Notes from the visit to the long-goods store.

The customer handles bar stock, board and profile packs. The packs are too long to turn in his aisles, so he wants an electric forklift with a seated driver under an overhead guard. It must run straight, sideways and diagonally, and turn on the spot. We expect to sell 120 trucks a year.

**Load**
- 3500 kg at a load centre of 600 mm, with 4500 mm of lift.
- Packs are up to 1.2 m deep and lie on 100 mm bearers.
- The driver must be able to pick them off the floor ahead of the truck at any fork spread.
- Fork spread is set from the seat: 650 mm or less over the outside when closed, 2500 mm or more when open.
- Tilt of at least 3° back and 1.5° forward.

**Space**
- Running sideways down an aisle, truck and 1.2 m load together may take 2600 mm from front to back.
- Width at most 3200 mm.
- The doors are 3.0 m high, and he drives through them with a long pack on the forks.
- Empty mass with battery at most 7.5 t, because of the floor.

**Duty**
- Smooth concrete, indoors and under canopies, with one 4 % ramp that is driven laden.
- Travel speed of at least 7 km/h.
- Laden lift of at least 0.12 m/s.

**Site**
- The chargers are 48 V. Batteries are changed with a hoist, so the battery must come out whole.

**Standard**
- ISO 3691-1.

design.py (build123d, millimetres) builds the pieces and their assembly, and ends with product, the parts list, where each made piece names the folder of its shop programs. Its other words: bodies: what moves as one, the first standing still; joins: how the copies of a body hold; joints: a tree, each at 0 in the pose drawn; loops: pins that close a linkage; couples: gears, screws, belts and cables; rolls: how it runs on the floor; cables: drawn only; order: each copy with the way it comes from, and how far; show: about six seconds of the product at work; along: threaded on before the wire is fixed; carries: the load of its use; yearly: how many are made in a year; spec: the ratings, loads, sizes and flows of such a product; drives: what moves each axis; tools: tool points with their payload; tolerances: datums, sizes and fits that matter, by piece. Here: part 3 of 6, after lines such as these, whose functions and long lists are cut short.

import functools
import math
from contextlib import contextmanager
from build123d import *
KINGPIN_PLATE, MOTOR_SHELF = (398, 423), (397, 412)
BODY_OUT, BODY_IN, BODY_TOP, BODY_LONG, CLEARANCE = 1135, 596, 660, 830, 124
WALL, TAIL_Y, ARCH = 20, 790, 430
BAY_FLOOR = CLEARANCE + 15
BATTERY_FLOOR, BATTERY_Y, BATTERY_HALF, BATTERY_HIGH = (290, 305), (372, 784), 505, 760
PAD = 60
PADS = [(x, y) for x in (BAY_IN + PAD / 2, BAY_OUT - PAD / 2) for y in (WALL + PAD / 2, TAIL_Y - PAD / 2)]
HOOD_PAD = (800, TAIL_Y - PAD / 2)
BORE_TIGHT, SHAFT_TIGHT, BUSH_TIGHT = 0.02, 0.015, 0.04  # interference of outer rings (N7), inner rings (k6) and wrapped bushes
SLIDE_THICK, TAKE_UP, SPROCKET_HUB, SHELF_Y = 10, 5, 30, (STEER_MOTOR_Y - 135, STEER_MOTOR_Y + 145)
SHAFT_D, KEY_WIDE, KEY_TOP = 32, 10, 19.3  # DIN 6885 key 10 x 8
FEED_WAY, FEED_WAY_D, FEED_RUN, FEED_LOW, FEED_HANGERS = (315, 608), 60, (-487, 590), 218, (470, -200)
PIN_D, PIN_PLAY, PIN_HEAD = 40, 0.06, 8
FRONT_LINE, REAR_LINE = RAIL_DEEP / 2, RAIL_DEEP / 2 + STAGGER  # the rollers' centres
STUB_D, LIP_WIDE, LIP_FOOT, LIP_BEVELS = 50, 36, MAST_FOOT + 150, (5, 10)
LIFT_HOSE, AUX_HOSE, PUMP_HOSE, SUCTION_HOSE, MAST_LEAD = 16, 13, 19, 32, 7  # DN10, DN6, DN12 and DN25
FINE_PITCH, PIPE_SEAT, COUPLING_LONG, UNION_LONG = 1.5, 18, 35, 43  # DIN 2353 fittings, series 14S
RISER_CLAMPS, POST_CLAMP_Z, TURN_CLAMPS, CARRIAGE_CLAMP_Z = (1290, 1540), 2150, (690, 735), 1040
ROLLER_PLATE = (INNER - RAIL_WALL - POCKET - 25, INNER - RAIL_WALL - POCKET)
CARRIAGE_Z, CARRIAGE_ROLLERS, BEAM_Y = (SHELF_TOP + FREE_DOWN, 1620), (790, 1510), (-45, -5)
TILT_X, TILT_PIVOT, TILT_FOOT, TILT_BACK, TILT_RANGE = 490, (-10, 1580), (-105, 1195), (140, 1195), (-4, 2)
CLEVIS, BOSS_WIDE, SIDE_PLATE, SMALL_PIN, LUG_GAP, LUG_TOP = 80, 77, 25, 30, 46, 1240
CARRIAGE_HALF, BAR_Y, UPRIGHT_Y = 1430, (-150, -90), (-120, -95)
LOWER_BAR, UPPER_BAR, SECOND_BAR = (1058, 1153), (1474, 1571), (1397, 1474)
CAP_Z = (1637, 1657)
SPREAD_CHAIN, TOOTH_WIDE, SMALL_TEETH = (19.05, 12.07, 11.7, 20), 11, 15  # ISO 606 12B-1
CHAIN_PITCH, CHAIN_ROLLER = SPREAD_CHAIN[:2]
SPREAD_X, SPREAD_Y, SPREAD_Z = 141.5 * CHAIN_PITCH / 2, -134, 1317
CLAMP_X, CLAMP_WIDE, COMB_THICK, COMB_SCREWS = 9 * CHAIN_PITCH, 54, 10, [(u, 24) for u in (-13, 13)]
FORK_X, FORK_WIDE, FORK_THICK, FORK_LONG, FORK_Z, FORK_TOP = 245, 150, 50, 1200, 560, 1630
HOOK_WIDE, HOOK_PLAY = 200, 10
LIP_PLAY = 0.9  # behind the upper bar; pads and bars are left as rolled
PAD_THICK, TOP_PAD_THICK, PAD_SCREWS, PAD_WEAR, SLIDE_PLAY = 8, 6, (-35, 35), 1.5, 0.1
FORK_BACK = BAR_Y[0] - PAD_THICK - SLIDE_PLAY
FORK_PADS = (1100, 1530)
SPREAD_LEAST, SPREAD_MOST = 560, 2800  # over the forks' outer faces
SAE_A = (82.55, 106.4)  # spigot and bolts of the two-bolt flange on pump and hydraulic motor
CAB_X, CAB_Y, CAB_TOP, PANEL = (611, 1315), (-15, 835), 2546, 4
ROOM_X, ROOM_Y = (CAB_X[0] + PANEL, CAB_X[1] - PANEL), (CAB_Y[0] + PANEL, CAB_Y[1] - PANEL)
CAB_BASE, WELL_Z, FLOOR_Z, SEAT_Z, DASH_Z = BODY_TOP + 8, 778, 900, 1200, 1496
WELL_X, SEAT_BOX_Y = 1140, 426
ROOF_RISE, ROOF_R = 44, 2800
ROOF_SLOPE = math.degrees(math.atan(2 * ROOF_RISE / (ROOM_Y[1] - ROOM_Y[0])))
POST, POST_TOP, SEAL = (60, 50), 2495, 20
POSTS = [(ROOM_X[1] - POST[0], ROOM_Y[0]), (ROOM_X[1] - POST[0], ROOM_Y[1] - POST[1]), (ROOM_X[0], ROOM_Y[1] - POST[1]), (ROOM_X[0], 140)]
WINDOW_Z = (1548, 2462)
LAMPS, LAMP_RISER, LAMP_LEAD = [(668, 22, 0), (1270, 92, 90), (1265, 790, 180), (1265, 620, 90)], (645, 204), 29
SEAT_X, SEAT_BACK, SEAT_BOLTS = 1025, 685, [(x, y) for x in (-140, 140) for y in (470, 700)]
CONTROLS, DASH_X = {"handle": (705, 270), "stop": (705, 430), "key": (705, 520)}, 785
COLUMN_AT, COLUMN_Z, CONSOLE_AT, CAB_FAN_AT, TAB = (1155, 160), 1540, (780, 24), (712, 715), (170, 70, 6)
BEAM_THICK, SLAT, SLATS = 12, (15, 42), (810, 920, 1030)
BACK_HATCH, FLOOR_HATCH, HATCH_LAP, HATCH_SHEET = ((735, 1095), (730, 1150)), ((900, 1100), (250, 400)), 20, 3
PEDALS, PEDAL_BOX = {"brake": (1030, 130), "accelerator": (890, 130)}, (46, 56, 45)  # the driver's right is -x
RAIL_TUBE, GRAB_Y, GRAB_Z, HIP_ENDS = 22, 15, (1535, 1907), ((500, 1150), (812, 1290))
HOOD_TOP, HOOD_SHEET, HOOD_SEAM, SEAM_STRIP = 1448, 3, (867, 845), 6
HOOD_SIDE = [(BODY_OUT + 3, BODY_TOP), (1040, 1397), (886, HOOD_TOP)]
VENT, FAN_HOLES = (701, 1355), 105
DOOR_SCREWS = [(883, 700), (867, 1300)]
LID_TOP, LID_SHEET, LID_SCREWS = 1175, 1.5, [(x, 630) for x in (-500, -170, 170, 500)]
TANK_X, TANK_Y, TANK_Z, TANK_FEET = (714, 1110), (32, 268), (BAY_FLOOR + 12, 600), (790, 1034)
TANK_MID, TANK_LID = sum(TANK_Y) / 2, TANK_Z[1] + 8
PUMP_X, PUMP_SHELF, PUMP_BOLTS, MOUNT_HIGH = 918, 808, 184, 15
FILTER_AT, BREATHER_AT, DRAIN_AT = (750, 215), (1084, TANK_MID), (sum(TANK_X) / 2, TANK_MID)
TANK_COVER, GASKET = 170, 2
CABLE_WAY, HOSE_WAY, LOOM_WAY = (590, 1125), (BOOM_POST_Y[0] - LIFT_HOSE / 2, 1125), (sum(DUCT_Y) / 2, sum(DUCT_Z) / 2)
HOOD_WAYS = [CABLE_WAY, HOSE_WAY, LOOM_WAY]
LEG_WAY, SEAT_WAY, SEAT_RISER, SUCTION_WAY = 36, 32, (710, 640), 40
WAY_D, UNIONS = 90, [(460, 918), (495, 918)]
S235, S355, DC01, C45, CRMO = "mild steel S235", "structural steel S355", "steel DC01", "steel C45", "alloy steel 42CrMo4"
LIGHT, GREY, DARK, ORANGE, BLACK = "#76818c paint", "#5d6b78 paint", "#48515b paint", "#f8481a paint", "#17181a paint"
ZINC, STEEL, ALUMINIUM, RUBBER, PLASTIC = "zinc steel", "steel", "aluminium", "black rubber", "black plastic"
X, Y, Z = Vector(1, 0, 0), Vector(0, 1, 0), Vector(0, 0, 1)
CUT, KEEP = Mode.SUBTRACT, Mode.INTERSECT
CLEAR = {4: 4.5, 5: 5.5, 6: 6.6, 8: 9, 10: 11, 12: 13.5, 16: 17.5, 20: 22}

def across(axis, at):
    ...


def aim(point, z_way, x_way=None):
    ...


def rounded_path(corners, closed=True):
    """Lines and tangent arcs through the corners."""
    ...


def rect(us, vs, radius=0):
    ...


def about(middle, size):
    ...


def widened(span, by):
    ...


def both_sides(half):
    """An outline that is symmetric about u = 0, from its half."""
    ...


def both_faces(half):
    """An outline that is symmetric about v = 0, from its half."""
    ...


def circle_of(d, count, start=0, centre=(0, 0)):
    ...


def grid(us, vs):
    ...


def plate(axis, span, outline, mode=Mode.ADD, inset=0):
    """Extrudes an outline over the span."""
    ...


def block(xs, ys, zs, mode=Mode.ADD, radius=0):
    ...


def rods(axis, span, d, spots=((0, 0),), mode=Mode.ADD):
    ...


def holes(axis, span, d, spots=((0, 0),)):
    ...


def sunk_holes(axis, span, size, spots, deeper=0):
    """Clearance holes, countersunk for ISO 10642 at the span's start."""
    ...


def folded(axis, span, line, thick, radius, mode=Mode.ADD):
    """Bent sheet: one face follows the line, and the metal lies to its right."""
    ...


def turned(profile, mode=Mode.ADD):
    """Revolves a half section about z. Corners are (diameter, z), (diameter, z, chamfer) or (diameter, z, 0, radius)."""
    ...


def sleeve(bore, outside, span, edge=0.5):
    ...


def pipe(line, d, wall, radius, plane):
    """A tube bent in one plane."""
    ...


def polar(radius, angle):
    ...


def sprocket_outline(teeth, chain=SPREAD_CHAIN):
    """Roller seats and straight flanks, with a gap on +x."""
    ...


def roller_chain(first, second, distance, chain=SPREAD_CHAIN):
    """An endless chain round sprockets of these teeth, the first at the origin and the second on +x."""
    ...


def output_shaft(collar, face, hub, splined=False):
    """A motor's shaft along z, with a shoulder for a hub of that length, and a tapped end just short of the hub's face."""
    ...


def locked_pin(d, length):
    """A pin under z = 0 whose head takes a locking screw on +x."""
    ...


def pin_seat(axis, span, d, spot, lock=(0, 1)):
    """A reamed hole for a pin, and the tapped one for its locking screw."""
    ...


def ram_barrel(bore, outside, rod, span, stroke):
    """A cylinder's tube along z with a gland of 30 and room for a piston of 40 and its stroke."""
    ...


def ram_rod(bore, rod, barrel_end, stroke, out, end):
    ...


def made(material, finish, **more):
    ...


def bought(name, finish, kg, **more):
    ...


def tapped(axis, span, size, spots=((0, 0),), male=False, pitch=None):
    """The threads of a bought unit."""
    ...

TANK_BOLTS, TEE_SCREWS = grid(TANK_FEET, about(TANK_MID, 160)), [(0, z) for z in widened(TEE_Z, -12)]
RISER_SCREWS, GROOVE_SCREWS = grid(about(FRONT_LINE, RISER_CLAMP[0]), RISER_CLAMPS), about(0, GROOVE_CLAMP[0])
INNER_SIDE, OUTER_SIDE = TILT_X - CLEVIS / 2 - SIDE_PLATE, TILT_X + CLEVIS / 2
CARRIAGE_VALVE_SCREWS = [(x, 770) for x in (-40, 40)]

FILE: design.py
@made(S355, DARK)
def make_roller_plate():
    with BuildPart() as part:
        plate("x", ROLLER_PLATE, [(BEAM_Y[1], CARRIAGE_Z[0]), (135, CARRIAGE_Z[0], 20), (135, CARRIAGE_Z[1] - 40, 40), (BEAM_Y[1], CARRIAGE_Z[1])])
        holes("x", ROLLER_PLATE, STUB_D, [(FRONT_LINE, z) for z in CARRIAGE_ROLLERS])
    return part.part


@made(S355, DARK)
def make_upper_beam():
    with BuildPart() as beam:
        plate("y", BEAM_Y, rect((-INNER_SIDE, INNER_SIDE), (1440, CARRIAGE_Z[1])))
    return beam.part


@made(S355, DARK)
def make_lower_beam():
    with BuildPart() as beam:
        plate("y", BEAM_Y, rect((-OUTER_SIDE - SIDE_PLATE, OUTER_SIDE + SIDE_PLATE), (1020, 1150)))
        holes("y", (BEAM_Y[1] - 16, BEAM_Y[1]), 6, grid(GROOVE_SCREWS, [CARRIAGE_CLAMP_Z]))
    return beam.part


@made(S355, DARK)
def make_bottom_beam():
    with BuildPart() as beam:
        plate("y", BEAM_Y, rect((-ROLLER_PLATE[1], ROLLER_PLATE[1]), (CARRIAGE_Z[0], 950)))
        holes("y", (BEAM_Y[0], BEAM_Y[0] + 22), 8, CARRIAGE_VALVE_SCREWS)
    return beam.part


@made(S235, DARK)
def make_hose_arm():
    span = (BEAM_Y[0], BEAM_Y[0] + 15)
    with BuildPart() as arm:
        plate("y", span, [(ROLLER_PLATE[1], 850), (400, 850), (430, 885), (525, 885, 12), (525, 950, 12), (ROLLER_PLATE[1], 950)])
        holes("y", span, 20, UNIONS)
    return arm.part


@bought("bulkhead union M20 x 1.5, 24 degree cone, for 10 mm hose", ZINC, 0.07, threads=tapped("z", (0, -15), 20, male=True, pitch=FINE_PITCH))
def make_hose_union():  # its lock nut is left out
    with BuildPart() as union:
        turned([(0, -26), (20, -26, 1), (20, 0), (18, 0), (18, 26, 1), (0, 26)])
        for span, corners in (((0, 8), 31), ((12, 24), 25)):
            plate("z", span, circle_of(corners, 6, 30))
        holes("z", (-26, 26), 10.4)
    return union.part


@made(S355, DARK)
def make_tilt_side():
    span = (0, SIDE_PLATE)
    with BuildPart() as side:
        plate("x", span, [(BEAM_Y[1], 1020), (90, 1020), (185, 1140, 30), (185, 1330, 30), (50, 1630, 45), (-56, 1630, 30), (-56, 1440), (BEAM_Y[1], 1400)])
        pin_seat("x", span, PIN_D, TILT_PIVOT, (0, -1))
        pin_seat("x", span, SMALL_PIN, TILT_BACK)
    return side.part


@made(S355, DARK)
def make_tilt_bridge():
    with BuildPart() as bridge:
        block(about(0, CLEVIS), (60, 160), (1290, 1320))
    return bridge.part


@made(CRMO, ZINC)
def make_tilt_pin():
    with BuildPart() as pin:
        locked_pin(PIN_D, CLEVIS + 2 * SIDE_PLATE)
    return pin.part


@made(CRMO, ZINC)
def make_barrel_pin():
    with BuildPart() as pin:
        locked_pin(SMALL_PIN, CLEVIS + 2 * SIDE_PLATE)
    return pin.part


@made(CRMO, ZINC)
def make_rod_pin():
    with BuildPart() as pin:
        locked_pin(SMALL_PIN, LUG_GAP + 2 * SIDE_PLATE + 2)
    return pin.part


def tilt_length(angle):
    """Between the tilt cylinder's pins."""
    foot = Vector(0, TILT_FOOT[0] - TILT_PIVOT[0], TILT_FOOT[1] - TILT_PIVOT[1]).rotate(Axis.X, angle)
    return math.dist((TILT_PIVOT[0] + foot.Y, TILT_PIVOT[1] + foot.Z), TILT_BACK)


TILT_RAM = "double-acting hydraulic cylinder 63/35 x 40, 250 bar, with eyes and load-holding valve"
TILT_STROKE, TILT_BARREL = tilt_length(TILT_RANGE[0]) - tilt_length(TILT_RANGE[1]), 180


@bought(TILT_RAM, DARK, 5)
def make_tilt_barrel():
    with BuildPart() as barrel:
        ram_barrel(63, 74, 35, (35, TILT_BARREL), TILT_STROKE)
        block((-20, 20), (-25, 25), (0, 35))
        rods("y", about(0, CLEVIS - 3), 56)
        holes("y", about(0, CLEVIS), SMALL_PIN)
    return barrel.part


@bought(TILT_RAM, "chrome", 2)
def make_tilt_rod():
    eye = tilt_length(0)
    with BuildPart() as rod:
        ram_rod(63, 35, TILT_BARREL, TILT_STROKE, eye - tilt_length(TILT_RANGE[1]), eye - 18)
        rods("y", about(0, 43), 58, [(0, eye)])
        holes("y", about(0, 46), SMALL_PIN, [(0, eye)])
    return rod.part


VALVE_COVER_SCREWS, TILT_PORTS, TILT_PORT_X = [(-85, z) for z in (630, 700)], [(-80, z) for z in (575, 547)], 104


@bought("diverter valve block 6/2, 24 V, for tilt and fork spread", STEEL, 9, threads=tapped("x", (66, 50), 6, VALVE_COVER_SCREWS) + tapped("x", (-66, -50), 6, VALVE_COVER_SCREWS))
def make_carriage_valve():
    with BuildPart() as valve:
        block((-66, 66), (-108, BEAM_Y[0]), (530, 740))
        block((-66, 66), (BEAM_Y[0] - 15, BEAM_Y[0]), (740, 790))
        for spot in grid((-32, 32), (545, 573)):  # plugs
            plate("y", (-118, -108), circle_of(24, 6, 0, spot))
        rods("x", (-TILT_PORT_X, TILT_PORT_X), 15, TILT_PORTS)  # unions
        for spot, span in grid(TILT_PORTS, [(s * a, s * b) for s in (1, -1) for a, b in ((66, 74), (82, 98))]):
            plate("x", span, circle_of(22, 6, 0, spot))
        holes("y", (BEAM_Y[0] - 15, BEAM_Y[0]), CLEAR[8], CARRIAGE_VALVE_SCREWS)
        for span in ((66, 50), (-66, -50)):
            holes("x", span, 6, VALVE_COVER_SCREWS)
    return valve.part


@made(S235, LIGHT)
def make_valve_cover():
    with BuildPart() as cover:
        folded("z", (592, 900), [(70, -52), (70, -124), (-70, -124), (-70, -52)], 4, 4)
        holes("x", (-70, 70), CLEAR[6], VALVE_COVER_SCREWS)
    return cover.part


# ---------------------------------------------------------------- Wide carriage and forks

STOP_X = SPREAD_MOST / 2 + 12  # the heads of four cap screws stop the forks
FORK_STOPS = (LOWER_BAR[1] - 20, UPPER_BAR[0] + 20)
UPRIGHT_Z = (LOWER_BAR[1], SECOND_BAR[0])
COVER_BOLTS = [(sum(UPRIGHT_Y) / 2, z) for z in about(SPREAD_Z, 110)]
MOTOR_BOLTS = [(0, v) for v in about(0, SAE_A[1])]


def carriage_bar(zs, stop):
    with BuildPart() as bar:
        block((-CARRIAGE_HALF, CARRIAGE_HALF), BAR_Y, zs)
        holes("y", (BAR_Y[0], BAR_Y[0] + 32), 16, [(side * STOP_X, stop) for side in (1, -1)])
    return bar.part


@made(S355, DARK)
def make_lower_bar():
    return carriage_bar(LOWER_BAR, FORK_STOPS[0])


@made(S355, DARK)
def make_upper_bar():
    return carriage_bar(UPPER_BAR, FORK_STOPS[1])


@made(S355, DARK)
def make_second_bar():
    with BuildPart() as bar:
        block((-CARRIAGE_HALF, CARRIAGE_HALF), (BAR_Y[0] + 15, BAR_Y[1] + 15), SECOND_BAR)
    return bar.part


def waisted(x, way):
    """One hollow edge of an upright, from the foot up."""
    return [(x, UPRIGHT_Z[0]), (x + way * 18, sum(UPRIGHT_Z) / 2, 350), (x, UPRIGHT_Z[1])]


@made(S355, DARK)
def make_upright():
    with BuildPart() as upright:
        plate("y", UPRIGHT_Y, waisted(1040, -1) + waisted(900, 1)[::-1])
    return upright.part


@made(S355, DARK)
def make_inner_upright():
    with BuildPart() as upright:
        plate("y", UPRIGHT_Y, waisted(705, -1) + [(428, UPRIGHT_Z[1]), (428, LUG_TOP), (555, LUG_TOP, 8), (555, UPRIGHT_Z[0])])
    return upright.part


def end_upright():
    plate("y", UPRIGHT_Y, [(CARRIAGE_HALF, UPRIGHT_Z[0]), (CARRIAGE_HALF, UPRIGHT_Z[1])] + waisted(1262, 1)[::-1])
    holes("x", (CARRIAGE_HALF - 20, CARRIAGE_HALF), 8, COVER_BOLTS)


@made(S355, DARK)
def make_idler_upright():
    with BuildPart() as upright:
        end_upright()
        plate("y", UPRIGHT_Y, rect(about(SPREAD_X, 38), about(SPREAD_Z, 22), 11), CUT)  # the slot that tensions the chain
    return upright.part


@made(S355, DARK)
def make_motor_upright():
    with BuildPart() as upright:
        end_upright()
        holes("y", UPRIGHT_Y, SAE_A[0] + 0.45, [(SPREAD_X, SPREAD_Z)])
        holes("y", UPRIGHT_Y, 12, [(SPREAD_X + u, SPREAD_Z + v) for u, v in MOTOR_BOLTS])
    return upright.part


@made(S235, DARK)
def make_sprocket_cover():
    front = BAR_Y[0] - 5
    with BuildPart() as cover:
        folded("z", about(SPREAD_Z, 152), [(CARRIAGE_HALF + 6, UPRIGHT_Y[1]), (CARRIAGE_HALF + 6, front), (1280, front)], 6, 8)
        plate("y", (front, front + 6), rect(about(SPREAD_X, 68), about(SPREAD_Z, 52), 26), CUT)
        holes("x", (CARRIAGE_HALF, CARRIAGE_HALF + 6), CLEAR[8], COVER_BOLTS)
    return cover.part


@made(S235, DARK)
def make_motor_guard():
    with BuildPart() as guard:
        folded("y", (UPRIGHT_Y[1], 80), [(-CARRIAGE_HALF, 1216), (-CARRIAGE_HALF, SECOND_BAR[0] - 1), (-1285, SECOND_BAR[0] - 1)], 6, 8)
    return guard.part


@made(S235, DARK)
def make_hose_clip():  # the motor's hoses are laid in from above, clear of the fork's hook
    bar = BAR_Y[1]
    with BuildPart() as clip:
        plate("x", (-3, 3), [(bar, 1092), (bar + 21, 1092, 8), (bar + 21, 1150), (bar + 15, 1150), (bar + 15, 1098, 4), (bar, 1098)])
    return clip.part


@made(S355, LIGHT)
def make_centre_plate():
    half = SPREAD_LEAST / 2 - FORK_WIDE
    with BuildPart() as part:
        plate("y", (BAR_Y[0] - 30, BAR_Y[0]), both_sides([(half, 1078, 15), (half, 1150, 15), (48, 1222, 25), (48, 1392, 25), (half, 1464, 15), (half, 1550, 15)]))
    return part.part


@made(S355, DARK)
def make_tilt_cheek():
    span = about(TILT_X, 25)
    with BuildPart() as cheek:
        plate("x", span, [(UPRIGHT_Y[1], 1262), (-62, 1262), (65, 1500, 60), (65, 1600), (25, CAP_Z[0]), (-58, CAP_Z[0]), (-58, 1522, 15), (BAR_Y[1], 1522), (BAR_Y[1], SECOND_BAR[1]),
                          (BAR_Y[1] + 15, SECOND_BAR[1]), (BAR_Y[1] + 15, SECOND_BAR[0]), (UPRIGHT_Y[1], SECOND_BAR[0])])
        holes("x", span, 70, [TILT_PIVOT])
    return cheek.part


@made(S355, DARK)
def make_tilt_boss():  # both are bored and reamed in line after welding
    with BuildPart() as boss:
        sleeve(44, 69.6, about(0, BOSS_WIDE), 1)
    return boss.part


@bought("wrapped PTFE bronze bush 40 x 44 x 30", "bronze", 0.06, material="phosphor bronze")
def make_tilt_bush():
    with BuildPart() as bush:
        sleeve(PIN_D, 44 + BUSH_TIGHT, (BOSS_WIDE / 2 - 31, BOSS_WIDE / 2 - 1), 0.4)
    return bush.part


@made(S355, DARK)
def make_cap_plate():
    with BuildPart() as cap:
        plate("z", CAP_Z, both_sides([(335, FORK_BACK - FORK_THICK - 4, 10), (TILT_X + 22, -62, 10), (TILT_X + 22, -8)]))
    return cap.part


@made(S355, LIGHT)
def make_tilt_lug():  # runs up behind the inner upright as a rib, and takes the lower bar's twist to the second bar
    span, (foot, top), (face, back) = (0, SIDE_PLATE), UPRIGHT_Z, UPRIGHT_Y
    with BuildPart() as lug:
        plate("x", span, [(-146, foot), (-68, foot), (-68, 1220, 30), (-30, 1254, 30), (-55, top), (back, top), (back, LUG_TOP), (face, LUG_TOP), (-146, LUG_TOP - 20, 26)])
        pin_seat("x", span, SMALL_PIN, TILT_FOOT)
    return lug.part


ORBITAL = "orbital hydraulic motor 160 cm3, 300 Nm, SAE A flange, 32 mm shaft, with 140 bar cross relief and multi-turn encoder"


@bought(ORBITAL, "#8c2020 paint", 6)
def make_spread_motor():
    with BuildPart() as motor:
        plate("z", (-16, 0), [(52, 0, 42), (0, 86, 14), (-52, 0, 42), (0, -86, 14)])
        rods("z", (0, 6), SAE_A[0])
        turned([(0, -16), (80, -16), (80, -95), (86, -95), (86, -145, 5), (0, -145)])
        holes("z", (-16, 0), CLEAR[12], MOTOR_BOLTS)
        holes("z", (-60, 6), SHAFT_D + 0.1)
        holes("z", (-60, -45), 40.1)
    return motor.part


SPREAD_HUB = UPRIGHT_Y[1] - SPREAD_Y + TOOTH_WIDE / 2


@bought(ORBITAL, STEEL, 0.7, threads=tapped("z", (SPREAD_HUB - 0.3, SPREAD_HUB - 20), 8))
def make_spread_motor_shaft():
    with BuildPart() as shaft:
        output_shaft(6.5, SPREAD_HUB, SPROCKET_HUB)
    return shaft.part


IDLER_BACK, IDLER_HUB, IDLER_FRONT = SPREAD_Y - UPRIGHT_Y[0], (-11, TOOTH_WIDE / 2), TOOTH_WIDE / 2 + 0.3
IDLER_BUSH, IDLER_WASHER = (30, 34), 6


@made(C45, "blackened steel")
def make_idler_sprocket():
    with BuildPart() as sprocket:
        plate("z", about(0, TOOTH_WIDE), sprocket_outline(SMALL_TEETH))
        rods("z", (IDLER_HUB[0], -TOOTH_WIDE / 2), 58)
        holes("z", IDLER_HUB, IDLER_BUSH[1])
    return sprocket.part


@bought("wrapped PTFE bronze bush 30 x 34 x 15", "bronze", 0.02, material="phosphor bronze")
def make_idler_bush():
    with BuildPart() as bush:
        sleeve(IDLER_BUSH[0], IDLER_BUSH[1] + BUSH_TIGHT, about(sum(IDLER_HUB) / 2, 15), 0.3)
    return bush.part


@made(C45, ZINC)
def make_idler_sleeve():
    journal, shoulder = IDLER_BUSH[0] - PIN_PLAY, IDLER_HUB[0] - 0.3
    with BuildPart() as part:
        turned([(16.5, IDLER_BACK, 0.3), (50, IDLER_BACK, 0.5), (50, shoulder), (journal, shoulder), (journal, IDLER_FRONT, 0.3), (16.5, IDLER_FRONT, 0.3)])
    return part.part


@made(S355, ZINC)
def make_idler_washer():
    with BuildPart() as washer:
        rods("z", (0, IDLER_WASHER), 50)
        holes("z", (0, IDLER_WASHER), CLEAR[16])
    return washer.part


@bought("roller chain 12B-1, endless, 298 links", "#8a8c8e steel", 6.5, material=C45)
def make_spread_chain():
    with BuildPart() as chain:
        roller_chain(SMALL_TEETH, SMALL_TEETH, 2 * SPREAD_X)
    return chain.part


@bought("forged fork arm 50 x 150 x 1200, long shank, without hooks", "#141416 paint", 118, material=S355, threads=tapped("y", (FORK_BACK, FORK_BACK - 14), 6, grid(PAD_SCREWS, FORK_PADS)))
def make_fork():
    face, under = FORK_BACK - FORK_THICK, FORK_Z - FORK_THICK
    tip, sides = face - FORK_LONG, about(0, FORK_WIDE)
    with BuildPart() as fork:
        plate("x", sides, [(FORK_BACK, FORK_TOP), (face, FORK_TOP), (face, FORK_Z, 25), (tip, FORK_Z), (tip, FORK_Z - 12), (face - 450, under, 500), (FORK_BACK, under, 55)])
        plate("z", (under, FORK_TOP), [(sides[0], 0), (sides[0], tip, 55), (sides[1], tip, 55), (sides[1], 0)], KEEP)
        holes("y", (FORK_BACK - 14, FORK_BACK), 6, grid(PAD_SCREWS, FORK_PADS))
    return fork.part


HOOK_ROOF, HOOK_LIP = UPPER_BAR[1] + PAD_THICK + SLIDE_PLAY, BAR_Y[1] + PAD_THICK + LIP_PLAY
HOOK_TOP, HOOK_BACK, LIP_PAD = HOOK_ROOF + 39, HOOK_LIP + 19, UPPER_BAR[1] - 21


@made(S355, BLACK)
def make_upper_hook():  # so wide that the chain, 260 below, doesn't rock the empty fork
    with BuildPart() as hook:
        plate("x", about(0, HOOK_WIDE), [(FORK_BACK, HOOK_ROOF), (HOOK_LIP, HOOK_ROOF), (HOOK_LIP, LIP_PAD - 22), (HOOK_BACK, LIP_PAD - 22), (HOOK_BACK, HOOK_TOP, 15), (FORK_BACK, HOOK_TOP)])
        sunk_holes("z", (HOOK_TOP, HOOK_ROOF), 6, [(u, sum(BAR_Y) / 2) for u in PAD_SCREWS])
        sunk_holes("y", (HOOK_BACK, HOOK_LIP), 6, [(u, LIP_PAD) for u in PAD_SCREWS])
    return hook.part


@made(S355, BLACK)
def make_lower_hook():
    under, lip, tip = LOWER_BAR[0] - HOOK_PLAY, BAR_Y[1] + 2, LOWER_BAR[0] + 26
    with BuildPart() as hook:
        plate("x", (-60, 60), [(FORK_BACK, under), (lip, under), (lip, tip), (lip + 19, tip), (lip + 19, under - 30, 15), (FORK_BACK, under - 30)])
    return hook.part


def shank_pad(thick):
    with BuildPart() as pad:
        block((-55, 55), (-20, 20), (0, thick), radius=4)
        sunk_holes("z", (thick, 0), 6, [(u, 0) for u in PAD_SCREWS], PAD_WEAR)
    return pad.part


@made("phosphor bronze", "bronze")
def make_fork_pad():
    return shank_pad(PAD_THICK)


@made("phosphor bronze", "bronze")
def make_top_fork_pad():  # thinner, to leave the flame-cut hook its play
    return shank_pad(TOP_PAD_THICK)


@made("phosphor bronze", "bronze")
def make_hook_pad():
    with BuildPart() as pad:
        block(about(0, HOOK_WIDE), (-20, 20), (0, PAD_THICK), radius=4)
        holes("z", (0, PAD_THICK), 6, [(u, 0) for u in PAD_SCREWS])
    return pad.part


@made(S355, LIGHT)
def make_chain_clamp():  # its jaw keeps the chain in the comb's teeth
    seat, beside, jaw = SPREAD_Y - COMB_THICK / 2, SPREAD_Y - 11, SPREAD_Y + 10
    with BuildPart() as clamp:
        plate("x", about(0, CLAMP_WIDE), [(FORK_BACK, -22), (jaw, -22), (jaw, -9), (beside, -9), (beside, 10), (seat, 10), (seat, 38), (FORK_BACK, 38)])
        holes("y", (FORK_BACK, seat), 8, COMB_SCREWS)
    return clamp.part


@made(S355, ZINC)
def make_chain_comb():  # three teeth between the chain's rollers
    span, seat = about(SPREAD_Y, COMB_THICK), CHAIN_ROLLER + 0.3
    with BuildPart() as comb:
        plate("y", span, rect(about(0, CLAMP_WIDE), (-5, 38)))
        for k in (-1.5, -0.5, 0.5, 1.5):
            plate("y", span, rect(about(k * CHAIN_PITCH, seat), (-20, seat / 2 + 0.5), seat / 2), CUT)
        sunk_holes("y", span[::-1], 8, COMB_SCREWS)
    return comb.part


# ---------------------------------------------------------------- Cab

ROOM_MID = sum(ROOM_Y) / 2
ROOF_LINE = [(ROOM_Y[0], CAB_TOP - 3), (ROOM_MID, CAB_TOP - 3 + ROOF_RISE), (ROOM_Y[1], CAB_TOP - 3)]
SIDE_OUTLINE = [(ROOM_Y[0], BODY_TOP), (ROOM_Y[1], BODY_TOP), (ROOM_Y[1], CAB_TOP), (ROOM_MID, CAB_TOP + ROOF_RISE, ROOF_R), (ROOM_Y[0], CAB_TOP)]
SCREEN_FRONT = [(540, WINDOW_Z[0]), (1212, WINDOW_Z[0], 70), (1248, 2000, 1500), (1248, WINDOW_Z[1], 70), (540, WINDOW_Z[1])]
SCREEN_SIDE = [(-90, WINDOW_Z[0]), (128, WINDOW_Z[0], 70), (128, WINDOW_Z[1], 70), (-90, WINDOW_Z[1])]
SIDE_WINDOW = [(205, WINDOW_Z[0], 60), (635, WINDOW_Z[0], 70), (665, 2000, 1500), (665, WINDOW_Z[1], 70), (205, WINDOW_Z[1], 60)]
REAR_WINDOW = rect((700, 1245), WINDOW_Z, 70)
SKYLIGHT_X, SKYLIGHT_Y = (700, 1140), (200, 620)
CONTROL_SCREWS = (-38, 38)


def post_notches(span):
    for x, y in POSTS:
        block((x, x + POST[0]), (y, y + POST[1]), span, CUT)


def roof_at(y):
    """The roof's height and its slope in degrees: an arc at the crown, between two flats."""
    flat = math.radians(ROOF_SLOPE)
    slope = max(-flat, min(flat, math.asin((ROOM_MID - y) / ROOF_R)))
    return ROOF_LINE[1][1] - ROOF_R / math.cos(flat) + (ROOF_R - (ROOM_MID - y) * math.sin(slope)) / math.cos(slope), math.degrees(slope)


def on_roof(x, y, turn=0):
    high, slope = roof_at(y)
    return Location((x, y, high), (slope, 0, turn))


def roof_shell(xs, above, below, mode=Mode.ADD):
    """A layer that follows the roof's top face."""
    rise = above / math.cos(math.radians(ROOF_SLOPE))
    folded("x", xs, [(y, z + rise) for y, z in ROOF_LINE], above + below, ROOF_R - below, mode)


def hatch_screws(opening, rows=2):
    us, vs = (widened(span, HATCH_LAP / 2) for span in opening)
    return grid(us, [vs[0] + (vs[1] - vs[0]) * k / (rows - 1) for k in range(rows)])


BACK_HATCH_SCREWS, FLOOR_HATCH_SCREWS, GRAB_SCREWS = hatch_screws(BACK_HATCH, 3), hatch_screws(FLOOR_HATCH), [(GRAB_Y, z) for z in GRAB_Z]


@made(S235, ORANGE)
def make_cab_base():
    with BuildPart() as base:
        block(ROOM_X, ROOM_Y, (BODY_TOP, CAB_BASE))
        block((690, 1105), (95, 725), (BODY_TOP, CAB_BASE), CUT, 30)
        holes("z", (BODY_TOP, CAB_BASE), CLEAR[12], PADS)
    return base.part


@made(S235, ORANGE)
def make_cab_post():
    with BuildPart() as post:
        block((0, POST[0]), (0, POST[1]), (CAB_BASE, POST_TOP))
        block((4, POST[0] - 4), (4, POST[1] - 4), (CAB_BASE, POST_TOP), CUT)
    return post.part


@made(S235, ORANGE)
def make_door_post():
    with BuildPart() as post:
        add(make_cab_post())
        holes("x", (POST[0] - 4, POST[0]), 8, [(y - POSTS[0][1], z) for y, z in GRAB_SCREWS])
    return post.part


# The overhead guard: slats over the skylight, on two cross beams between two roof beams that lie on the posts. No opening is over 110 wide.

@made(S355, ORANGE)
def make_roof_beam():
    under = [(y, z - PANEL - 0.5) for y, z in ROOF_LINE]
    with BuildPart() as beam:
        plate("x", (0, BEAM_THICK), [(ROOM_Y[0], POST_TOP), (ROOM_Y[1], POST_TOP), under[2], (*under[1], ROOF_R - PANEL), under[0]])
    return beam.part


@made(S355, ORANGE)
def make_cross_beam():
    with BuildPart() as beam:
        block(widened(ROOM_X, -BEAM_THICK), about(0, SLAT[0]), (-SLAT[1], 0))
    return beam.part


CROSS_BEAMS = (POSTS[3][1] + POST[1] / 2, ROOM_Y[1] - SLAT[0] / 2)


@made(S355, ORANGE)
def make_guard_slat():
    span, (front, rear), low = about(0, SLAT[0]), widened(SKYLIGHT_Y, 10), CAB_TOP - 20
    nose, tail, top = CROSS_BEAMS[0] - 60, CROSS_BEAMS[1], CAB_TOP + 80
    with BuildPart() as slat:
        roof_shell(span, SLAT[1] + 6, 0)
        plate("x", span, [(nose, low), (nose, roof_at(nose)[0] + 8), (front + 80, top), (tail - 110, top), (tail, roof_at(tail)[0] + 20), (tail, low)], KEEP)
        clear = roof_at(front)[0] + 6  # over the glass and its seal
        plate("x", span, [(front, low), (front, clear), (ROOM_MID, clear + 18, ROOF_R - 150), (rear, clear), (rear, low)], CUT)
    return slat.part


@made(S235, ORANGE)
def make_roof_tab():  # the console and the fan hang on these
    with BuildPart() as tab:
        block(about(0, TAB[0]), about(0, TAB[1]), (0, TAB[2]))
        holes("z", (0, TAB[2]), 6, [(u, 0) for u in CONTROL_SCREWS])
    return tab.part


@made(S235, ORANGE)
def make_cab_front():
    span = (CAB_Y[0], ROOM_Y[0])
    with BuildPart() as panel:
        plate("y", span, rect(CAB_X, (BODY_TOP, CAB_TOP)))
        plate("y", span, SCREEN_FRONT, CUT)
    return panel.part


@made(S235, ORANGE)
def make_cab_back():
    span = (ROOM_Y[1], CAB_Y[1])
    with BuildPart() as panel:
        plate("y", span, rect(CAB_X, (BODY_TOP, CAB_TOP)))
        plate("y", span, REAR_WINDOW, CUT)
        plate("y", span, rect(*BACK_HATCH, 20), CUT)
        holes("y", span, 6, BACK_HATCH_SCREWS)
    return panel.part


@made(DC01, ORANGE)
def make_back_hatch():  # the way to the traction motor, its brake and their leads, and their cooling air's
    span, (xs, zs) = (CAB_Y[1], CAB_Y[1] + HATCH_SHEET), BACK_HATCH
    with BuildPart() as hatch:
        plate("y", span, rect(widened(xs, HATCH_LAP), widened(zs, HATCH_LAP), 12))
        holes("y", span, CLEAR[6], BACK_HATCH_SCREWS)
        for z in range(zs[0] + 60, zs[1] - 30, 50):
            plate("y", span, rect(widened(xs, -60), about(z, 10), 5), CUT)
    return hatch.part


@made(S235, ORANGE)
def make_cab_inner_side():
    span = (CAB_X[0], ROOM_X[0])
    with BuildPart() as panel:
        plate("x", span, SIDE_OUTLINE)
        plate("x", span, SCREEN_SIDE, CUT)
        plate("x", span, SIDE_WINDOW, CUT)
        holes("x", span, WAY_D, [LOOM_WAY])
    return panel.part


@made(S235, ORANGE)
def make_cab_door_side():
    span, front, rear = (ROOM_X[1], CAB_X[1]), ROOM_Y[0] + POST[1], ROOM_Y[1] - POST[1]
    with BuildPart() as panel:
        plate("x", span, SIDE_OUTLINE)
        plate("x", span, [(front, WELL_Z, 10), (405, WELL_Z, 10), (SEAT_BOX_Y, 1165, 20), (460, SEAT_Z, 20), (rear, SEAT_Z, 40), (rear, 2475, 40), (260, 2490, 900), (front, 2430, 30)], CUT)
        holes("x", span, 8, GRAB_SCREWS)
    return panel.part


def roof_half(ys):  # rolled in two halves, welded along the crown
    ends = lambda z: [ROOM_MID + (y - ROOM_MID) * (1 + (z - CAB_TOP - 20) / ROOF_R) for y in SKYLIGHT_Y]
    with BuildPart() as roof:
        roof_shell(ROOM_X, 0, PANEL)
        loft([across("z", z) * Face(rounded_path(rect(SKYLIGHT_X, ends(z), 50))) for z in (CAB_TOP - 20, CAB_TOP + 60)], mode=CUT)
        for lamp in LAMPS:
            with Locations(on_roof(*lamp)):
                Cylinder(CLEAR[10] / 2, 20, mode=CUT)
                with Locations((0, LAMP_LEAD)):
                    Cylinder(6, 20, mode=CUT)
        block(CAB_X, ys, (CAB_TOP - 20, CAB_TOP + 60), KEEP)
    return roof.part


@made(S235, ORANGE)
def make_front_roof():
    return roof_half((CAB_Y[0], ROOM_MID))


@made(S235, ORANGE)
def make_rear_roof():
    return roof_half((ROOM_MID, CAB_Y[1]))


@made(S235, ORANGE)
def make_foot_well():
    with BuildPart() as well:
        folded("y", (ROOM_Y[0], SEAT_BOX_Y), [(WELL_X, FLOOR_Z - 6), (WELL_X, WELL_Z), (ROOM_X[1], WELL_Z)], PANEL, 4)
        post_notches((CAB_BASE, FLOOR_Z))
    return well.part


@made(S235, DARK)
def make_cab_floor():
    span = (FLOOR_Z - 6, FLOOR_Z)
    with BuildPart() as floor:
        block((ROOM_X[0], WELL_X), (ROOM_Y[0], SEAT_BOX_Y), span)
        post_notches(span)
        holes("z", span, 32, PADS[::2])  # for the driver of the cab's screws
        holes("z", span, 6, [(x + u, y) for x, y in PEDALS.values() for u in CONTROL_SCREWS] + FLOOR_HATCH_SCREWS)
        for x, y in PEDALS.values():
            block(about(x, PEDAL_BOX[0] + 2), about(y, PEDAL_BOX[1] + 2), span, CUT, 5)
        block(*FLOOR_HATCH, span, CUT, 20)
    return floor.part


@made(DC01, DARK)
def make_floor_hatch():  # the way to the steering motor and its plug
    span = (FLOOR_Z, FLOOR_Z + HATCH_SHEET)
    with BuildPart() as hatch:
        block(*(widened(side, HATCH_LAP) for side in FLOOR_HATCH), span, radius=12)
        holes("z", span, CLEAR[6], FLOOR_HATCH_SCREWS)
    return hatch.part


@bought("ribbed rubber mat 4 mm, self-adhesive, cut to 150 x 360", RUBBER, 0.25, material="rubber NR")
def make_step_mat():
    with BuildPart() as mat:
        block(about((WELL_X + ROOM_X[1]) / 2, 150), about(SEAT_BOX_Y - 195, 360), (WELL_Z, WELL_Z + 4), radius=8)
    return mat.part


@bought("self-adhesive aluminium rating plate 120 x 90", ALUMINIUM, 0.015, material="aluminium 1050-H14")
def make_rating_plate():
    with BuildPart() as label:
        plate("x", (CAB_X[1], CAB_X[1] + 0.5), rect(about(0, 120), (1100, 1190), 4))
    return label.part


@made(S235, ORANGE)
def make_seat_box():
    top = (SEAT_Z - 6, SEAT_Z)
    with BuildPart() as box:
        folded("x", ROOM_X, [(SEAT_BOX_Y, CAB_BASE), (SEAT_BOX_Y, SEAT_Z), (ROOM_Y[1], SEAT_Z)], 6, 8)
        post_notches(top)
        plate("y", (SEAT_BOX_Y, SEAT_BOX_Y + 6), [(690, CAB_BASE), (1105, CAB_BASE), (1105, 875, 30), (690, 875, 30)], CUT)
        holes("z", top, 32, PADS[1::2])
        holes("z", top, SEAT_WAY, [SEAT_RISER])
        holes("z", top, CLEAR[8], [(SEAT_X + u, y) for u, y in SEAT_BOLTS])
    return box.part


@made(S235, ORANGE)
def make_seat_bar():
    span = (SEAT_Z - 18, SEAT_Z - 6)
    with BuildPart() as bar:
        block((-165, 165), (-20, 20), span)
        holes("z", span, 8, [(u, 0) for u, _ in SEAT_BOLTS[::2]])
    return bar.part


@made(S235, DARK)
def make_dash():  # it lies beside the driver and leaves the knees free
    span = (DASH_Z - 6, DASH_Z)
    with BuildPart() as dash:
        plate("z", span, [(ROOM_X[0], ROOM_Y[0]), (DASH_X, ROOM_Y[0]), (DASH_X, 700, 40), (ROOM_X[0], 700)])
        post_notches(span)
        holes("z", span, 6, [(x + u, y) for x, y in CONTROLS.values() for u in CONTROL_SCREWS])
        holes("z", span, 24, CONTROLS.values())
        holes("z", span, 32, PADS[:1])
        holes("z", span, 20, [LAMP_RISER])
    return dash.part


@made(S235, DARK)
def make_column_bracket():  # keeps the wheel's rim 50 from post and rail, and lies 630 over the floor
    span, (x, y), post = (COLUMN_Z - 8, COLUMN_Z), COLUMN_AT, POSTS[0][0]
    with BuildPart() as bracket:
        plate("z", span, [(x + 20, ROOM_Y[0]), (post, ROOM_Y[0]), (post, ROOM_Y[0] + POST[1]), (x + 36, y + 55, 30), (x - 36, y + 55, 30), (x - 36, y - 55, 30)])
        holes("z", span, 6, [(x, y + v) for v in CONTROL_SCREWS])
    return bracket.part


def screen_shell(proud):
    (left, right), (front, back) = widened((CAB_X[0], ROOM_X[0]), proud), widened((CAB_Y[0], ROOM_Y[0]), proud)
    plate("z", WINDOW_Z, [(1260, front), (left, front), (left, 140), (right, 140), (right, back), (1260, back)])


def screen_pane(proud, inset):
    with BuildPart() as pane:
        screen_shell(proud)
        plate("y", (-60, 200), SCREEN_FRONT, KEEP, inset)
        plate("x", (560, 1300), SCREEN_SIDE, KEEP, inset)
    return pane.part


GLASS = dict(material="glass")
WEATHERSTRIP = dict(material="rubber EPDM")


@bought("flat toughened glass windscreen, 4 mm", "clear", 5.3, **GLASS)
def make_windscreen():
    with BuildPart() as pane:
        add(screen_pane(0, SEAL))
        block(CAB_X, (CAB_Y[0], ROOM_Y[0]), WINDOW_Z, KEEP)
    return pane.part


@bought("flat toughened glass corner pane, 4 mm, butted to the windscreen in clear silicone", "clear", 1, **GLASS)
def make_corner_pane():
    with BuildPart() as pane:
        add(screen_pane(0, SEAL))
        block(CAB_X, ROOM_Y, WINDOW_Z, KEEP)
    return pane.part


@bought("window seal 20 x 12, EPDM, cut and joined for the windscreen", RUBBER, 0.9, **WEATHERSTRIP)
def make_windscreen_seal():
    with BuildPart() as seal:
        add(screen_pane(4, 0))
        add(screen_pane(5, SEAL), mode=CUT)
    return seal.part


def window_seal(axis, span, outline):
    with BuildPart() as seal:
        plate(axis, (span[0] - 4, span[1] + 4), outline)
        plate(axis, (span[0] - 4, span[1] + 4), outline, CUT, SEAL)
    return seal.part


@bought("safety glass side window, 4 mm", "clear", 3.6, **GLASS)
def make_side_window():
    with BuildPart() as pane:
        plate("x", (CAB_X[0], ROOM_X[0]), SIDE_WINDOW, inset=SEAL)
    return pane.part


@bought("window seal 20 x 12, EPDM, cut and joined for the side window", RUBBER, 0.7, **WEATHERSTRIP)
def make_side_window_seal():
    return window_seal("x", (CAB_X[0], ROOM_X[0]), SIDE_WINDOW)


@bought("safety glass rear window, 4 mm", "clear", 4.4, **GLASS)
def make_rear_window():
    with BuildPart() as pane:
        plate("y", (ROOM_Y[1], CAB_Y[1]), REAR_WINDOW, inset=SEAL)
    return pane.part

@bought("window seal 20 x 12, EPDM, cut and joined for the rear window", RUBBER, 0.8, **WEATHERSTRIP)
def make_rear_window_seal():
    return window_seal("y", (ROOM_Y[1], CAB_Y[1]), REAR_WINDOW)


def skylight_pane(proud, inset):
    with BuildPart() as pane:
        roof_shell(ROOM_X, proud, PANEL + proud)
        plate("z", (CAB_TOP - 20, CAB_TOP + 60), rect(SKYLIGHT_X, SKYLIGHT_Y, 50), KEEP, inset)
    return pane.part


@bought("bent laminated glass skylight, 4 mm", "clear", 1.5, **GLASS)
def make_skylight():
    return skylight_pane(0, SEAL)


@bought("window seal 20 x 12, EPDM, cut and joined for the skylight", RUBBER, 0.45, **WEATHERSTRIP)
def make_skylight_seal():
    with BuildPart() as seal:
        add(skylight_pane(4, 0))
        add(skylight_pane(5, SEAL), mode=CUT)
    return seal.part


LAMP, LAMP_STUD = "LED work lamp 24 V 27 W, 100 mm square", tapped("z", (0, -18), 10, male=True)


@bought(LAMP, PLASTIC, 0.6, threads=LAMP_STUD)
def make_work_lamp():
    with BuildPart() as lamp:
        turned([(0, 0), (40, 0), (40, 8, 2), (0, 8)])
        folded("y", (-18, 6), both_sides([(53, 90), (53, 30), (24, 8)]), 3, 6)  # yoke
        plate("x", (-58, 58), circle_of(15, 6, 0, (-6, 78)))
        plate("y", (-26, 14), rect((-50, 50), (28, 128), 22))
        for x in range(-32, 33, 16):  # cooling fins
            plate("x", about(x, 6), [(14, 40), (34, 52, 8), (34, 104, 8), (14, 116)])
        plate("y", (-26, -22), rect((-42, 42), (36, 120), 15), CUT)
        rods("z", (-18, 0), 10)
    return lamp.part


@bought(LAMP, "white plastic", 0.05)
def make_lamp_lens():
    with BuildPart() as lens:
        plate("y", (-27, -22), rect((-42, 42), (36, 120), 15))
        rods("y", (-28, -27), 22, grid((-26, 0, 26), (52, 78, 104)))  # an optic before each LED
    return lens.part


SPOT = "blue LED warning spot 24 V 10 W"


@bought(SPOT, PLASTIC, 0.5, threads=LAMP_STUD)
def make_spot_lamp():
    with BuildPart() as lamp:
        turned([(0, 0), (40, 0), (40, 8, 2), (24, 8), (24, 34), (0, 34)])
        rods("y", (-35, 45), 72, [(0, 66)])
        with Locations(aim((0, 30, 66), Y, X)), PolarLocations(36, 12, 15):  # cooling fins
            Box(16, 7, 32, mode=CUT)
        rods("y", (-45, -35), 84, [(0, 66)])
        rods("z", (-18, 0), 10)
    return lamp.part


@bought(SPOT, "#4a50e0 plastic", 0.08)
def make_spot_lens():
    with BuildPart() as lens:
        with Locations((0, -30, 66)):
            Sphere(38)
        block((-40, 40), (-45, 10), (20, 110), CUT)
    return lens.part


@bought("suspension seat with belt and seat switch", "#1d1e20 fabric", 24)
def make_seat():
    cushion, lean = SEAT_Z + 165, Location((0, SEAT_BACK, SEAT_Z + 130), (-4, 0, 0))
    with BuildPart() as back:
        plate("y", (0, 85), both_sides([(205, 0, 40), (228, 330, 150), (135, 500, 120), (100, 600, 55)]))
        fillet([e for face in back.faces().filter_by(Axis.Y) for e in face.edges()], 28)
        for z in (170, 290, 410):  # seams of the lumbar pads
            block((-105, 105), (0, 6), about(z, 6), CUT)
        for x in (-108, 108):
            block(about(x, 6), (0, 6), (60, 413), CUT)
    with BuildPart() as seat:
        block((-222, 222), (SEAT_BACK - 360, SEAT_BACK + 80), (cushion - 95, cushion), radius=70)
        fillet(seat.edges().group_by(Axis.Z)[-1], 35)
        block((-165, 165), (445, 725), (SEAT_Z, SEAT_Z + 6), radius=10)
        block((-115, 115), (450, 715), (SEAT_Z + 6, cushion - 95), radius=30)
        for z in (22, 44):  # bellows
            block((-190, 190), (SEAT_BACK - 300, 690), (SEAT_Z + z, SEAT_Z + z + 14), radius=50)
        add(lean * back.part)
        plate("x", (215, 228), [(SEAT_BACK + u, cushion + v) for u, v in ((-35, -80), (0, -80), (15, 20), (-10, 20))])  # the belt's stalk and buckle
        block((212, 242), about(SEAT_BACK, 48), (cushion + 20, cushion + 90), radius=8)
        holes("z", (SEAT_Z, SEAT_Z + 6), CLEAR[8], SEAT_BOLTS)
    return seat.part


def control_foot(deep=44):
    """The flange of a control on the dash or the floor."""
    block((-48, 48), about(0, deep), (0, 5), radius=10)
    holes("z", (0, 5), CLEAR[6], [(u, 0) for u in CONTROL_SCREWS])


STEERING_UNIT = "steer-by-wire column with friction brake, angle sensor and 200 mm wheel"


@bought(STEERING_UNIT, PLASTIC, 1.5)
def make_steering_column():
    with BuildPart() as column:
        control_foot(64)
        turned([(0, 5), (58, 5), (52, 55, 3), (20.1, 55), (20.1, 15), (0, 15)])
    return column.part


@bought(STEERING_UNIT, PLASTIC, 0.7)
def make_steering_wheel():
    with BuildPart() as wheel:
        turned([(0, 15.1), (20, 15.1), (20, 56), (56, 56), (56, 88, 6), (0, 88)])
        with Locations((0, 0, 80)):
            Torus(88, 12)
            with PolarLocations(52, 3, 90):
                Box(66, 20, 9)
        rods("z", (84, 108), 14, [(0, 62)])
        with Locations((0, 62, 118)):
            Sphere(19)
    return wheel.part


@bought("multi-function joystick with Hall sensors, 24 V, CAN", PLASTIC, 0.9)
def make_control_handle():
    with BuildPart() as handle:
        control_foot(64)
        turned([(0, 5), (58, 5), (54, 25), (42, 30), (44, 42), (30, 50), (24, 70), (0, 70)])
        plate("x", (-24, 24), [(22, 68, 10), (26, 130, 30), (-4, 178, 16), (-48, 160, 12), (-20, 118, 25), (-20, 68, 10)])
    return handle.part


@bought("overhead console with colour display for the wheel angles, and switches for lamps and fan, 24 V, CAN", PLASTIC, 1.1)
def make_display():  # it hangs: z points down
    with BuildPart() as display:
        control_foot()
        block((-24, 24), (-20, 20), (5, 30))
        plate("x", (-115, 115), [(-24, 30), (52, 30, 6), (28, 120, 8), (-24, 120, 8)])
        for x in (-78, 78):  # rocker switches
            block(about(x, 22), (-14, 18), (120, 125), radius=3)
        holes("z", (30, 120), 12, [(u, 0) for u in CONTROL_SCREWS])
    return display.part


@bought("cab fan 150 mm, 24 V 10 W, with guard and swivel arm", PLASTIC, 0.7)
def make_cab_fan():  # it hangs: z points down
    with BuildPart() as head:
        turned([(0, -40), (56, -40, 6), (56, -12), (0, -12)])
        rods("z", (-12, 20), 34)
        with Locations((0, 0, 4)), PolarLocations(38, 3):
            Box(50, 40, 2, rotation=(25, 0, 0))
        sleeve(142, 150, (-14, 28), 1)
        with Locations((0, 0, -13), (0, 0, 27)), PolarLocations(0, 6, angular_range=180):
            Box(146, 3, 2)
    with BuildPart() as fan:
        control_foot()
        rods("z", (5, 170), 16)
        add(aim((0, -26, 185), -Y, Z) * head.part)
    return fan.part


@bought("emergency stop button, two break contacts", "red plastic", 0.15)
def make_stop_button():
    with BuildPart() as button:
        control_foot()
        turned([(0, 5), (30, 5), (30, 24), (44, 24), (44, 38, 5), (0, 38)])
    return button.part


@bought("key switch 48 V 15 A", STEEL, 0.1)
def make_key_switch():
    with BuildPart() as switch:
        control_foot()
        rods("z", (5, 16), 28)
        block((-12, 12), (-2, 2), (16, 42))
    return switch.part


@bought("low floor pedal with return spring, Hall sensor and a break contact at full travel", PLASTIC, 0.8)
def make_pedal():  # its tread rises 6 degrees from the heel on the floor; spring and sensor hang beneath
    wide, long, deep = PEDAL_BOX
    tread = lambda y, under=0: (y, 13 + (70 - y) * math.tan(math.radians(6)) - under)
    with BuildPart() as pedal:
        control_foot(long + 10)
        block(about(0, wide), about(0, long), (-deep, 0), radius=4)
        plate("x", (-28, 28), [(52, 0), (70, 0), (*tread(70), 4), (*tread(-85), 2), tread(-85, 6), tread(52, 6)])
        rods("z", (5, tread(-15, 3)[1]), 16, [(0, -15)])  # plunger
    return pedal.part


GRAB_LINE = [(ROOM_Y[0] + 8, GRAB_Z[0]), (150, GRAB_Z[0]), (150, GRAB_Z[1]), (ROOM_Y[0] + 8, GRAB_Z[1])]
HIP_LINE = [(HIP_ENDS[0][0], HIP_ENDS[0][1] - 18), (HIP_ENDS[0][0], 1285), (HIP_ENDS[1][0], 1420), (HIP_ENDS[1][0], HIP_ENDS[1][1] - 18)]
RAIL_X, RAIL_BEND = CAB_X[1] + RAIL_TUBE / 2, 45


@made(S235, BLACK)
def make_grab_rail():
    with BuildPart() as rail:
        pipe(GRAB_LINE, RAIL_TUBE, 3, RAIL_BEND, across("x", RAIL_X))
        holes("x", about(RAIL_X, RAIL_TUBE + 2), CLEAR[8], GRAB_SCREWS)
    return rail.part


@made(S235, BLACK)
def make_hip_rail():
    with BuildPart() as rail:
        pipe(HIP_LINE, RAIL_TUBE, 3, RAIL_BEND, across("x", RAIL_X))
    return rail.part


@bought("tube plug 22 x 3, ribbed", PLASTIC, 0.003, material="LDPE")
def make_tube_plug():
    with BuildPart() as plug:
        turned([(0, -12), (RAIL_TUBE - 5.92, -12, 1), (RAIL_TUBE - 5.92, 0), (RAIL_TUBE - 0.2, 0), (RAIL_TUBE - 0.2, 4, 1.5), (0, 4)])
    return plug.part


def grommet(hole, bore, sheet, lip):
    with BuildPart() as ring:
        side = [(bore, sheet / 2 + 2, 0.4), (hole + 2 * lip, sheet / 2 + 2, 1), (hole + 2 * lip, sheet / 2 + 0.1), (hole, sheet / 2 + 0.1)]
        turned(both_faces(side))
    return ring.part


@bought("grommet 90 x 80, for 4 mm sheet", RUBBER, 0.02, **WEATHERSTRIP)
def make_large_grommet():
    return grommet(WAY_D, 80, PANEL, 2.5)


@bought("grommet 20 x 12, for 6 mm sheet", RUBBER, 0.003, **WEATHERSTRIP)
def make_dash_grommet():
    return grommet(20, 12, 6, 2)


@bought("grommet 12 x 7, for 4 mm sheet", RUBBER, 0.001, **WEATHERSTRIP)
def make_lamp_grommet():
    return grommet(12, 7, PANEL, 1.2)


@bought("grommet 32 x 25, for 6 mm sheet", RUBBER, 0.005, **WEATHERSTRIP)
def make_seat_grommet():
    return grommet(SEAT_WAY, 25, 6, 2)


@bought("rubber cable bush 36 x 28, for 20 mm plate", RUBBER, 0.012, **WEATHERSTRIP)
def make_leg_grommet():
    return grommet(LEG_WAY, 28, WALL, 2)


@bought("rubber hose bush 60 x 52, for 20 mm plate", RUBBER, 0.02, **WEATHERSTRIP)
def make_feed_grommet():
    return grommet(FEED_WAY_D, 52, WALL, 2)


@bought("rubber cable bush 20 x 12, for 25 mm plate", RUBBER, 0.006, **WEATHERSTRIP)
def make_sensor_grommet():
    return grommet(20, 12, KINGPIN_PLATE[1] - KINGPIN_PLATE[0], 2)


@bought("tank grommet for a DN25 hose, 8 mm plate", RUBBER, 0.008, material="rubber NBR")
def make_tank_grommet():
    return grommet(SUCTION_WAY, SUCTION_HOSE, TANK_LID - TANK_Z[1], 2)


# ---------------------------------------------------------------- Hood and battery lid; the hood lies on -x

def hood_side(points):
    return [(-p[0], *p[1:]) for p in points]


HOOD_ENDS = ((0, HOOD_SHEET), (BODY_LONG - HOOD_SHEET, BODY_LONG))
FAN_SCREWS = grid(about(-VENT[0], FAN_HOLES), about(VENT[1], FAN_HOLES))


def seam(gap):
    return [(HOOD_SEAM[0] + gap, BODY_TOP), (HOOD_SEAM[1] + gap, HOOD_TOP)]


def vent_slot(radius, start, end):
    """A slot 7 wide along an arc about the vent's middle."""
    centre, angles = Vector(-VENT[0], VENT[1]), [math.radians(a) for a in (start, (start + end) / 2, end)]
    outer, inner = ([centre + polar(radius + side, a) for a in angles] for side in (3.5, -3.5))
    tips = [centre + polar(radius, a) + polar(3.5, a + way * math.pi / 2) for a, way in ((angles[0], -1), (angles[2], 1))]
    return Wire([Edge.make_three_point_arc(*points) for points in (outer, (outer[2], tips[1], inner[2]), inner[::-1], (inner[0], tips[0], outer[0]))])


@made(DC01, ORANGE)
def make_hood():
    with BuildPart() as hood:
        folded("z", (BODY_TOP, HOOD_TOP), [(-900, BODY_LONG), (-BODY_IN, BODY_LONG), (-BODY_IN, 0), (-900, 0)], HOOD_SHEET, 3)
        plate("y", (0, BODY_LONG), hood_side(seam(-2) + [(900, HOOD_TOP), (900, BODY_TOP)]), CUT)
        for radius in (20, 34, 48, 62):
            for start in (0, 120, 240):
                plate("y", HOOD_ENDS[0], vent_slot(radius, start + 30 + 400 / radius, start + 150 - 400 / radius), CUT)
        holes("y", HOOD_ENDS[0], CLEAR[4], FAN_SCREWS)
        for z in range(1180, 1400, 30):  # air outlet
            plate("y", HOOD_ENDS[1], rect((-800, -650), about(z, 10), 5), CUT)
        holes("x", (-BODY_IN - HOOD_SHEET, -BODY_IN), WAY_D, HOOD_WAYS)
    return hood.part


@made(DC01, ORANGE)
def make_hood_top():
    with BuildPart() as top:
        inner, ys = -BODY_IN - HOOD_SHEET, (HOOD_SHEET, BODY_LONG - HOOD_SHEET)
        plate("z", (HOOD_TOP - HOOD_SHEET, HOOD_TOP), [(2 - HOOD_SEAM[1], ys[0]), (inner, ys[0], 3), (inner, ys[1], 3), (2 - HOOD_SEAM[1], ys[1])])
    return top.part


@made(S235, ORANGE)
def make_hood_foot():
    with BuildPart() as foot:
        block((-PAD / 2, PAD / 2 + WALL - HOOD_SHEET), (-25, 25), (0, 6))
        holes("z", (0, 6), CLEAR[12])
    return foot.part


@made(S235, ORANGE)
def make_rear_hood_foot():
    with BuildPart() as foot:
        block((-25, 25), (-PAD / 2, BODY_LONG - HOOD_SHEET - HOOD_PAD[1]), (0, 6))
        holes("z", (0, 6), CLEAR[12])
    return foot.part


@made(S235, DARK)
def make_seam_strip():
    span = (HOOD_SHEET, HOOD_SHEET + SEAM_STRIP)
    with BuildPart() as strip:
        plate("y", span, hood_side([(HOOD_SEAM[0] - 22, BODY_TOP + 5), (HOOD_SEAM[0] + 32, BODY_TOP + 5), (HOOD_SEAM[1] + 32, HOOD_TOP - 25), (HOOD_SEAM[1] - 22, HOOD_TOP - 25)]))
        holes("y", span, 6, hood_side(DOOR_SCREWS))
    return strip.part


@made(DC01, ORANGE)
def make_hood_door():
    with BuildPart() as door:
        folded("y", (HOOD_SHEET, BODY_LONG - HOOD_SHEET), hood_side([(HOOD_SIDE[0][0], BODY_TOP + 0.5), *HOOD_SIDE[1:], seam(2)[1]]), HOOD_SHEET, 12)
    return door.part


@made(DC01, ORANGE)
def make_door_end():
    with BuildPart() as end:
        plate("y", HOOD_ENDS[0], hood_side([seam(2)[0], HOOD_SIDE[0], *[(*p, 15) for p in HOOD_SIDE[1:]], seam(2)[1]]))
        holes("y", HOOD_ENDS[0], CLEAR[6], hood_side(DOOR_SCREWS))
    return end.part


@made(DC01, ORANGE)
def make_battery_lid():
    back, rest, top = BODY_LONG + LID_SHEET, BATTERY_FLOOR[1] + BATTERY_HIGH, (LID_TOP - LID_SHEET, LID_TOP)
    with BuildPart() as lid:
        folded("x", (4 - BODY_IN, BODY_IN - 4), [(BATTERY_Y[0], rest), (BATTERY_Y[0], LID_TOP), (back, LID_TOP), (back, 605)], LID_SHEET, 4)
        holes("y", (BODY_LONG, back), CLEAR[8], LID_SCREWS)
        for x in range(-280, 281, 80):  # lets out the charging gas
            block(about(x, 10), (520, 700), top, CUT, 5)
        for side in (1, -1):  # two hands lift its 15 kg; the right one reaches the plug
            block(about(side * 435, 170), about(CABLE_WAY[0], 140), top, CUT, 25)
    return lid.part


# ---------------------------------------------------------------- Hydraulics, drawn on +x and turned into the bay under the hood

PUMP_SCREWS = grid(about(0, PUMP_BOLTS), about(0, PUMP_BOLTS))
PUMP_FLANGE = [(u, 0) for u in about(0, SAE_A[1])]
TANK_COVER_BOLTS = grid(about(PUMP_X, TANK_COVER - 26), about(TANK_MID, TANK_COVER - 26))
TANK_OPENING = rect(about(PUMP_X, TANK_COVER - 44), about(TANK_MID, TANK_COVER - 44), 30)
COVER_Z = (TANK_LID + GASKET, TANK_LID + GASKET + 8)


@made(S235, BLACK)
def make_tank_shell():
    with BuildPart() as shell:
        folded("x", (TANK_X[0] + 4, TANK_X[1] - 4), [(TANK_MID, TANK_Z[0]), (TANK_Y[0], TANK_Z[0]), (TANK_Y[0], TANK_Z[1])], 4, 6)
        holes("z", (TANK_Z[0], TANK_Z[0] + 4), 24, [DRAIN_AT])
    return shell.part


@made(S235, BLACK)
def make_drain_boss():  # M16 x 1.5
    with BuildPart() as boss:
        rods("z", (BAY_FLOOR, TANK_Z[0]), 44)
        holes("z", (BAY_FLOOR, TANK_Z[0]), 16)
    return boss.part


@bought("magnetic drain plug M16 x 1.5, DIN 910, with sealing ring", ZINC, 0.04, threads=tapped("z", (0, -12), 16, male=True, pitch=FINE_PITCH))
def make_drain_plug():
    with BuildPart() as plug:
        turned([(0, -12), (16, -12, 1), (16, 0), (21, 0), (21, 3), (0, 3)])
        plate("z", (3, 9), circle_of(17 / math.cos(math.pi / 6), 6))
    return plug.part


@made(S235, BLACK)
def make_tank_end():
    with BuildPart() as end:
        plate("x", (0, 4), [(TANK_Y[0], TANK_Z[1]), (TANK_Y[0], TANK_Z[0], 10), (TANK_Y[1], TANK_Z[0], 10), (TANK_Y[1], TANK_Z[1])])
    return end.part


@made(S235, BLACK)
def make_tank_foot():
    with BuildPart() as foot:
        block((-25, 25), about(TANK_MID, 210), (BAY_FLOOR, TANK_Z[0]))
        holes("z", (BAY_FLOOR, TANK_Z[0]), 10, [(0, y) for _, y in TANK_BOLTS[:2]])
    return foot.part
